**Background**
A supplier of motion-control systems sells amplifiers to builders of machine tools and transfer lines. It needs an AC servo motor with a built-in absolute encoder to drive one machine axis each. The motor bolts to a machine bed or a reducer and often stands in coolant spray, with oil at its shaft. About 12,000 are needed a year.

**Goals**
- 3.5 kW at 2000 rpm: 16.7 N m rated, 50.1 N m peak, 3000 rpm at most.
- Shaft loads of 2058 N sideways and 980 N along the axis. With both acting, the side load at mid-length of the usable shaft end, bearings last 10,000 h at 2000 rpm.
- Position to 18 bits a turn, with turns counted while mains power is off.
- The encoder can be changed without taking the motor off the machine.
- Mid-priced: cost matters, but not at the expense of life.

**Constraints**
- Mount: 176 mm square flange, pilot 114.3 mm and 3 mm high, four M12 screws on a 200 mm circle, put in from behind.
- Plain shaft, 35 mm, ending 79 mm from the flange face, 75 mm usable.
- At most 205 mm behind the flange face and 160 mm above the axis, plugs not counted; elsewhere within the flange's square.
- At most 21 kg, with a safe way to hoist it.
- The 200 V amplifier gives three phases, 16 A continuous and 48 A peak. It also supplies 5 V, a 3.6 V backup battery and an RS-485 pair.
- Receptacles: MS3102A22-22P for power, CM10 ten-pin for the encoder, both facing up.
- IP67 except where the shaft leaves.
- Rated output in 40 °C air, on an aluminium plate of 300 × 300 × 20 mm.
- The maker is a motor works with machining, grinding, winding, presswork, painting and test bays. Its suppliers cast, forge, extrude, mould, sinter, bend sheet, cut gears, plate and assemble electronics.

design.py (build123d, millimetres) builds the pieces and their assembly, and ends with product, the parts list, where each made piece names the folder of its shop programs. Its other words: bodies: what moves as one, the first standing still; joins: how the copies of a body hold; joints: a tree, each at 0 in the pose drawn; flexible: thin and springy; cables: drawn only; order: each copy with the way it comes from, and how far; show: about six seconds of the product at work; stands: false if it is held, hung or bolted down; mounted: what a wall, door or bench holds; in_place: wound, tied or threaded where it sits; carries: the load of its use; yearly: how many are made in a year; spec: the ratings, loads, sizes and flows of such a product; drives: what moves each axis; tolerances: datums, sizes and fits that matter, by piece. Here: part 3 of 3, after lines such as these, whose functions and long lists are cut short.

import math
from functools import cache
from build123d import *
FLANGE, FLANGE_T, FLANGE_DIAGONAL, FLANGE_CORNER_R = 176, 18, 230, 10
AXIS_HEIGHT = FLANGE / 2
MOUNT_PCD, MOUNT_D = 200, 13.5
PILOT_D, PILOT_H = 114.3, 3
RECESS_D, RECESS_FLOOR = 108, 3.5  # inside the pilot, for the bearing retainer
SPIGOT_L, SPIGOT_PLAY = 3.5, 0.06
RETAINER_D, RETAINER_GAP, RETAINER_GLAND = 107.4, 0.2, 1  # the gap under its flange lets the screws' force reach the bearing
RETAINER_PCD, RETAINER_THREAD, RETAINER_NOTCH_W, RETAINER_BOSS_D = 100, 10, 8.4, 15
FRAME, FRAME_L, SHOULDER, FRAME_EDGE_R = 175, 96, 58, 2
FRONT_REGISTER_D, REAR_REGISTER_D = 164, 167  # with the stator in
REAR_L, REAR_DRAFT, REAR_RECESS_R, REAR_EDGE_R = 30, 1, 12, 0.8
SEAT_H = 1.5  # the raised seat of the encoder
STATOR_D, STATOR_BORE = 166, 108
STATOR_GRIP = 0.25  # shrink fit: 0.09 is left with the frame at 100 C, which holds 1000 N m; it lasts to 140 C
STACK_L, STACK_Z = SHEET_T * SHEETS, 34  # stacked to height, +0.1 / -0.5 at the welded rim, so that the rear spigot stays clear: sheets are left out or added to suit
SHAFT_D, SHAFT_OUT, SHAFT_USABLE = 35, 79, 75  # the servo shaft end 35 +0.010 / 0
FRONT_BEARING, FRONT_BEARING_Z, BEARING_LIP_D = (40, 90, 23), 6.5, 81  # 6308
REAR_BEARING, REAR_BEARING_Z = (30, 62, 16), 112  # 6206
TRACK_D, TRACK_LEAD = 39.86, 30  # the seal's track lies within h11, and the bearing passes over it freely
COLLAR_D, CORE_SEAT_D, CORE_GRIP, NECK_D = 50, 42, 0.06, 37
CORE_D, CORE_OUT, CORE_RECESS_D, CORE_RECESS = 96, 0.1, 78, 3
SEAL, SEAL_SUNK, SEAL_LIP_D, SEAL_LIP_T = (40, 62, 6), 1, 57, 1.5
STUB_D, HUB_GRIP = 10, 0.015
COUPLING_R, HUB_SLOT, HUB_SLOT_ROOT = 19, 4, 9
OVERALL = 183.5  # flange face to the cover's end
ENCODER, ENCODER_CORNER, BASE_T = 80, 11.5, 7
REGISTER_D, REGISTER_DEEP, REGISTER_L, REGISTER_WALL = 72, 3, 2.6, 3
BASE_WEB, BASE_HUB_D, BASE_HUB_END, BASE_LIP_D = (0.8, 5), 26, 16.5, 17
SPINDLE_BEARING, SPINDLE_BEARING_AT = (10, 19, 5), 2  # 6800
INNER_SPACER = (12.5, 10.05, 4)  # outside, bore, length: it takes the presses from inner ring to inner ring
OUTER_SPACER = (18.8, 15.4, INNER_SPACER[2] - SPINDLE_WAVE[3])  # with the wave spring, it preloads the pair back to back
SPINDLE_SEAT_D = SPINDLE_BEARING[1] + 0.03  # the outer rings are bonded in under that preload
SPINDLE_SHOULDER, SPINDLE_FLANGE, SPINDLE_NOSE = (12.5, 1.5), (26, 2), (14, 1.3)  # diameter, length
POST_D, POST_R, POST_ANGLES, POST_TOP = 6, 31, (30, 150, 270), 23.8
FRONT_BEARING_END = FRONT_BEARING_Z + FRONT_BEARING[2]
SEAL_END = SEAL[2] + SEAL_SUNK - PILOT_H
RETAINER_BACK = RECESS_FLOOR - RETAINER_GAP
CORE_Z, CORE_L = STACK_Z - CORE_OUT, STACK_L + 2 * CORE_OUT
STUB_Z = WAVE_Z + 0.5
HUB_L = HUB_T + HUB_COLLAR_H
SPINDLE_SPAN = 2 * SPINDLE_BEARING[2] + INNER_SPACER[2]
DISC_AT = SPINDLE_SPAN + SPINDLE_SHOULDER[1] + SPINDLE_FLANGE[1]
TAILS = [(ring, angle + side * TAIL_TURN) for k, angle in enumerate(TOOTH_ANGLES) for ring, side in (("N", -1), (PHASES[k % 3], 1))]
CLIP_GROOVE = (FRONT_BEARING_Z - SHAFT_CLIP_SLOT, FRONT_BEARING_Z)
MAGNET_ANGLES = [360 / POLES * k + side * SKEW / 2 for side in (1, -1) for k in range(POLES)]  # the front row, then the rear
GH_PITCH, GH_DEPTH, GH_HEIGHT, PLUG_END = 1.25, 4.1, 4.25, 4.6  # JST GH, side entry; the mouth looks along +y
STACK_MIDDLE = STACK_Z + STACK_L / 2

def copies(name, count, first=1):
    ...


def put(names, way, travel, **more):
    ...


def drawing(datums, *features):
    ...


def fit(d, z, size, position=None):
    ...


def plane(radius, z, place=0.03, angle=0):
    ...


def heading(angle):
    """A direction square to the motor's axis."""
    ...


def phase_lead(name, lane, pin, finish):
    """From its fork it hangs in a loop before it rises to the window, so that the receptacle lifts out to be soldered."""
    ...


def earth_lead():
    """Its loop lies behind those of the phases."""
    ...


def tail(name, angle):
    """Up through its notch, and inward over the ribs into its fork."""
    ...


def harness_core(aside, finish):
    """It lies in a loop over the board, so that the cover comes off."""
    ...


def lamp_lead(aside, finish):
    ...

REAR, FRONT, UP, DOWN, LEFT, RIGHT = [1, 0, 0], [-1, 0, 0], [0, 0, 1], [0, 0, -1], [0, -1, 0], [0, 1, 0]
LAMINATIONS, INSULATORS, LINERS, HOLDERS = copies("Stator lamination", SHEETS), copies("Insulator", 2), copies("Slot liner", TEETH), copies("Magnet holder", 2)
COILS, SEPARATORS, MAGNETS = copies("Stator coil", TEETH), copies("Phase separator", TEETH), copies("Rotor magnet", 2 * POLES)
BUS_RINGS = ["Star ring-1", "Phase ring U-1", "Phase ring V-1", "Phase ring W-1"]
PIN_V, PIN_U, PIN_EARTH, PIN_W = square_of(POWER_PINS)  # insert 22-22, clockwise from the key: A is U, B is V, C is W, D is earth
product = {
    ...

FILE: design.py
    # Supply: the amplifier, in a cabinet of its own, has the overload trip, the emergency stop input and the dynamic brake.
    #   Motor rail: three phases of up to 200 V, 16 A rated and 48 A peak, from the amplifier to the power receptacle; three leads of 3.5 mm2 go to the
    #     phase rings, and each coil has a tail to its phase ring and one to the star ring. The fourth pin is earth, screwed to the rear bracket.
    #   Encoder rails: 5 V 0.2 A and the 3.6 V battery (50 uA), from the amplifier to the encoder receptacle; the harness takes them, the RS-485 pair and
    #     the shield to J1 of the board. The lamp has 20 mA from J2. There is no brake or fan.
    "cables": [
        # sleeves cover the solder cups, and the leads where they pass the window; they are not drawn
        phase_lead("U", 1, PIN_U, "red rubber"), phase_lead("V", 5.5, PIN_V, "white rubber"), phase_lead("W", -4, PIN_W, "black rubber"), earth_lead(),
        *[tail(name, angle) for name, angle in TAILS],
        *[harness_core(GH_PITCH * (k - 2.5), f"{colour} rubber") for k, colour in enumerate(("green", "white", "blue", "orange", "black", "red"))],
        lamp_lead(GH_PITCH / 2, "red rubber"), lamp_lead(-GH_PITCH / 2, "black rubber"),
    ],
    "order": [
        {"group": "stator", "steps": [
            {"put": LAMINATIONS[:1]},
            *[put(sheet, REAR, 5) for sheet in LAMINATIONS[1:]],
            put(INSULATORS[0], FRONT, 10), put(INSULATORS[1], REAR, 10), put(LINERS, REAR, 100),
            {"put": COILS, "in_place": "wound"},
            put(SEPARATORS, REAR, 100), put("Terminal ring-1", REAR, 10), put(BUS_RINGS, REAR, 10)]},  # then tails and leads are fused in their forks, and all is varnished
        {"group": "housed stator", "steps": [{"put": ["Frame-1"]}, put("@stator", REAR, 110)]},  # a mandrel clocks the stack by a slot, with its leads at the top; once cold, the registers are skimmed
        {"group": "rotor", "steps": [
            {"put": ["Shaft-1"]}, put("Rotor core-1", REAR, 110), put(HOLDERS[0], FRONT, 125), put(HOLDERS[1], REAR, 40),
            *[put(name, heading(angle), 10) for name, angle in zip(MAGNETS, MAGNET_ANGLES)],  # each is laid on its glue, between two fingers
            {"put": ["Magnet wrap-1"], "in_place": "wound"},  # the rotor is then balanced with putty in the core's recesses, which is not drawn
            put(["Rear bearing inner ring-1", "Rear bearing outer ring-1"], REAR, 30), put("Coupling hub-1", REAR, 12)]},
        {"group": "retainer", "steps": [{"put": ["Bearing retainer-1"]}, put("Shaft seal-1", FRONT, 10), put("Retainer O-ring-1", REAR, 5)]},
        {"put": ["Front bracket-1"]}, put("@rotor", REAR, 115),
        put(["Front bearing inner ring-1", "Front bearing outer ring-1"], FRONT, 115), put("Shaft circlip-1", FRONT, 90),  # pressed on by its inner ring
        put("@retainer", FRONT, 90), put(copies("Retainer screw", 3), FRONT, 20),  # the greased seal goes on back first
        put("Front O-ring-1", REAR, 125), put("@housed stator", REAR, 125), put(copies("Front bolt", 4), FRONT, 40),
        {"group": "rear end", "steps": [
            {"put": ["Rear bracket-1"]}, put("Earth lug-1", FRONT, 30), put("Earth screw-1", FRONT, 35), put("Rear O-ring-1", FRONT, 15), put("Wave washer-1", FRONT, 25)]},
        put("@rear end", REAR, 35), put(copies("Rear bolt", 4), REAR, 55),  # the leads are first led out through the window
        put("Box gasket-1", UP, 10), put("Connector box-1", UP, 10), put(copies("Box screw", 4), UP, 40),
        put("Power receptacle gasket-1", UP, 10), put(["Power receptacle-1", *copies("Power pin", 4)], UP, 20),  # the leads are soldered to it first
        put(copies("Power receptacle screw", 4), UP, 30),
        {"group": "board", "steps": [
            {"put": ["Encoder board-1"]}, put(["Photodiode array-1", "Turn count sensor-1"], FRONT, 5), put("Grating-1", FRONT, 5), put(["Harness socket-1", "Lamp socket-1"], REAR, 5)]},
        {"group": "spindle", "steps": [
            {"put": ["Encoder spindle-1"]}, put(["Spindle bearing inner ring-2", "Spindle bearing outer ring-2"], FRONT, 25),
            put("Inner spacer-1", FRONT, 25), put("Spindle wave washer-1", FRONT, 25), put("Bearing spacer-1", FRONT, 25),
            put(["Spindle bearing inner ring-1", "Spindle bearing outer ring-1"], FRONT, 25)]},
        {"group": "encoder", "steps": [
            {"put": ["Encoder base-1"]}, put("Encoder lamp-1", REAR, 20), put("@spindle", REAR, 35), put("Coupling hub-2", FRONT, 12),  # the press bears on the spindle's nose
            put(["Code disc-1", "Turn count magnet-1"], REAR, 10), put("@board", REAR, 10), put(copies("Small screw", 3), REAR, 10), put("Lamp plug-1", RIGHT, 6)]},
        put("Coupling slider-1", REAR, 15), put("Encoder O-ring-1", REAR, 5), put("@encoder", REAR, 15), put(copies("Encoder screw", 4), REAR, 35),  # the dogs get PFPE grease
        {"group": "cover", "steps": [
            {"put": ["Encoder cover-1"]}, put(copies("Insert", 4), UP, 10), put("Encoder receptacle gasket-1", UP, 5), put("Encoder receptacle-1", UP, 12),
            put(copies("Small screw", 4, 4), UP, 15)]},
        put("Harness plug-1", DOWN, 6), put("Encoder O-ring-2", REAR, 30), put("@cover", REAR, 30), put(copies("Cover screw", 4), REAR, 35),
        put("Warning label-1", LEFT, 5), put("Rating plate-1", RIGHT, 5), put("Encoder label-1", REAR, 5),
    ],
    "show": [{"move": {"shaft": 90}, "seconds": 0.7}, {"move": {"shaft": 180}, "seconds": 0.7}, {"move": {"shaft": -180}, "seconds": 1.2},
             {"move": {"shaft": 1440}, "seconds": 3.4, "steady": True}],
    # The most side load. At 2000 rpm the bearings last 18,000 hours with it in the middle of the shaft's end, and 9,000 with it at the very tip.
    "carries": [{"on": ["Shaft-1"], "newtons": 2058}],
    # The disc runs 0.5 from the grating. The faces that are placed here, the P5 bearings and the grating's gauge keep that within 0.05 as a rule, and 0.15 at worst.
    "tolerances": {
        "Front bracket": drawing([(0, MOUNT_PCD / 3, 0), (PILOT_D / 2, 0, -1)],
                                 fit(PILOT_D, -1, [-0.025, 0]), fit(FRONT_BEARING[1], FRONT_BEARING_Z + 5, "H7", 0.03), fit(FRONT_REGISTER_D - SPIGOT_PLAY, FLANGE_T + 1, "js7", 0.03),
                                 plane(FRAME / 2 - 2, FLANGE_T), plane(FRONT_BEARING[1] / 2 - 2, FRONT_BEARING_END, 0.02), plane(RETAINER_PCD / 2, RECESS_FLOOR, 0.02),
                                 plane(FRONT_BEARING[1] / 2 + 1, RECESS_FLOOR + RETAINER_GLAND, 0.02)),
        "Bearing retainer": drawing([(FRONT_BEARING[1] / 2 - 2, 0, FRONT_BEARING_Z), (FRONT_BEARING[1] / 2, 0, FRONT_BEARING_Z - 1)],
                                    fit(FRONT_BEARING[1] - SPIGOT_PLAY, FRONT_BEARING_Z - 1, "js7"), fit(SEAL[1], 0, "H8", 0.05), plane(RETAINER_PCD / 2, RETAINER_BACK, 0.02),
                                    plane(SEAL[1] / 2 - 1, SEAL_END, 0.05)),
        "Frame": drawing([(FRAME / 2 - 1, 0, FRAME_L), (REAR_REGISTER_D / 2, 0, FRAME_L - 2.5)],
                         fit(REAR_REGISTER_D, FRAME_L - 2.5, "H7"), fit(FRONT_REGISTER_D, 3, "H7", 0.03), fit(STATOR_D - STATOR_GRIP, FRAME_L / 2, "JS7", 0.03), plane(FRAME / 2 - 1, 0),
                         plane(STATOR_D / 2 - 0.5, STACK_Z - FLANGE_T, 0.05)),
        "Rear bracket": drawing([(FRAME / 2 - 2, 0, 0), (REAR_REGISTER_D / 2, 0, -1)],
                                fit(REAR_REGISTER_D - SPIGOT_PLAY, -1, "js7"), fit(REAR_BEARING[1], 5, "H7", 0.02), fit(REGISTER_D, REAR_L + SEAT_H - 2.5, "H7", 0.03),
                                plane(ENCODER / 2 - 1, REAR_L + SEAT_H), plane(REAR_REGISTER_D / 2 - 2, -SPIGOT_L, 0.05)),
        "Shaft": drawing([(COLLAR_D / 2 - 2, 0, FRONT_BEARING_END), (FRONT_BEARING[0] / 2, 0, FRONT_BEARING_Z + 5)],
                         fit(SHAFT_D, -SHAFT_OUT / 2, [-0.005, 0.005], 0.02), fit(FRONT_BEARING[0], FRONT_BEARING_Z + 5, "js5"), fit(CORE_SEAT_D, STACK_MIDDLE, "js6", 0.02),
                         fit(REAR_BEARING[0], REAR_BEARING_Z + 5, "js5", 0.015), fit(STUB_D, STUB_Z + 4, "js5", 0.02), fit(TRACK_D, 0, "js7", 0.02),
                         plane(TRACK_D / 2 - 0.5, CLIP_GROOVE[0])),
        "Rotor core": drawing([(CORE_D / 2 - 2, 0, CORE_L), (CORE_SEAT_D / 2, 0, CORE_L / 2)], fit(CORE_SEAT_D, CORE_L / 2, "H7"), fit(CORE_D, CORE_L / 2, "h8", 0.03)),
        "Coupling hub": drawing([(HUB_SLOT_ROOT - 2, 0, HUB_L), (STUB_D / 2, 0, HUB_L / 2)], fit(STUB_D - HUB_GRIP, HUB_L / 2, "JS6")),
        "Encoder base": drawing([(ENCODER / 2 - 2, 0, 0), (REGISTER_D / 2, 0, -1)],
                                fit(REGISTER_D - SPIGOT_PLAY, -1, "js7"), fit(SPINDLE_SEAT_D, SPINDLE_BEARING_AT + 2, "JS7", 0.03),
                                plane(BASE_LIP_D / 2 + 0.5, SPINDLE_BEARING_AT, 0.02), *[plane(POST_R + 2, POST_TOP, 0.02, angle) for angle in POST_ANGLES]),
        "Encoder spindle": drawing([(SPINDLE_SHOULDER[0] / 2 - 0.3, 0, SPINDLE_SPAN), (STUB_D / 2, 0, 2)], fit(STUB_D, 2, "js6"), fit(SPINDLE_NOSE[0], DISC_AT + 0.5, "h7", 0.02),
                                   plane(SPINDLE_FLANGE[0] / 2 - 2, DISC_AT, 0.02)),
        "Inner spacer": drawing([(INNER_SPACER[0] / 2 - 0.5, 0, 0), (INNER_SPACER[1] / 2, 0, 2)], fit(INNER_SPACER[1], 2, "JS8"), plane(INNER_SPACER[0] / 2 - 0.5, INNER_SPACER[2], 0.01)),
        "Bearing spacer": drawing([(OUTER_SPACER[0] / 2 - 0.5, 0, 0), (OUTER_SPACER[0] / 2, 0, 2)], plane(OUTER_SPACER[0] / 2 - 0.5, OUTER_SPACER[2], 0.01)),
    },
    "stands": False,  # it is bolted to a machine by its flange
    "mounted": ["Front bracket-1"],
    "spec": {"grams": 19000, "size": [OVERALL + SHAFT_OUT, FLANGE, 229], "volts": 200, "watts": 3500, "ip": 67, "rpm": 3000,
             "mates": [["Front bracket-1", "PCD 200"]],
             "loads": [{"joint": "shaft", "newton_metres": 50.1}, {"on": "Shaft-1", "newtons": 980, "way": REAR, "at": [-SHAFT_OUT, 0, AXIS_HEIGHT]}]},
}
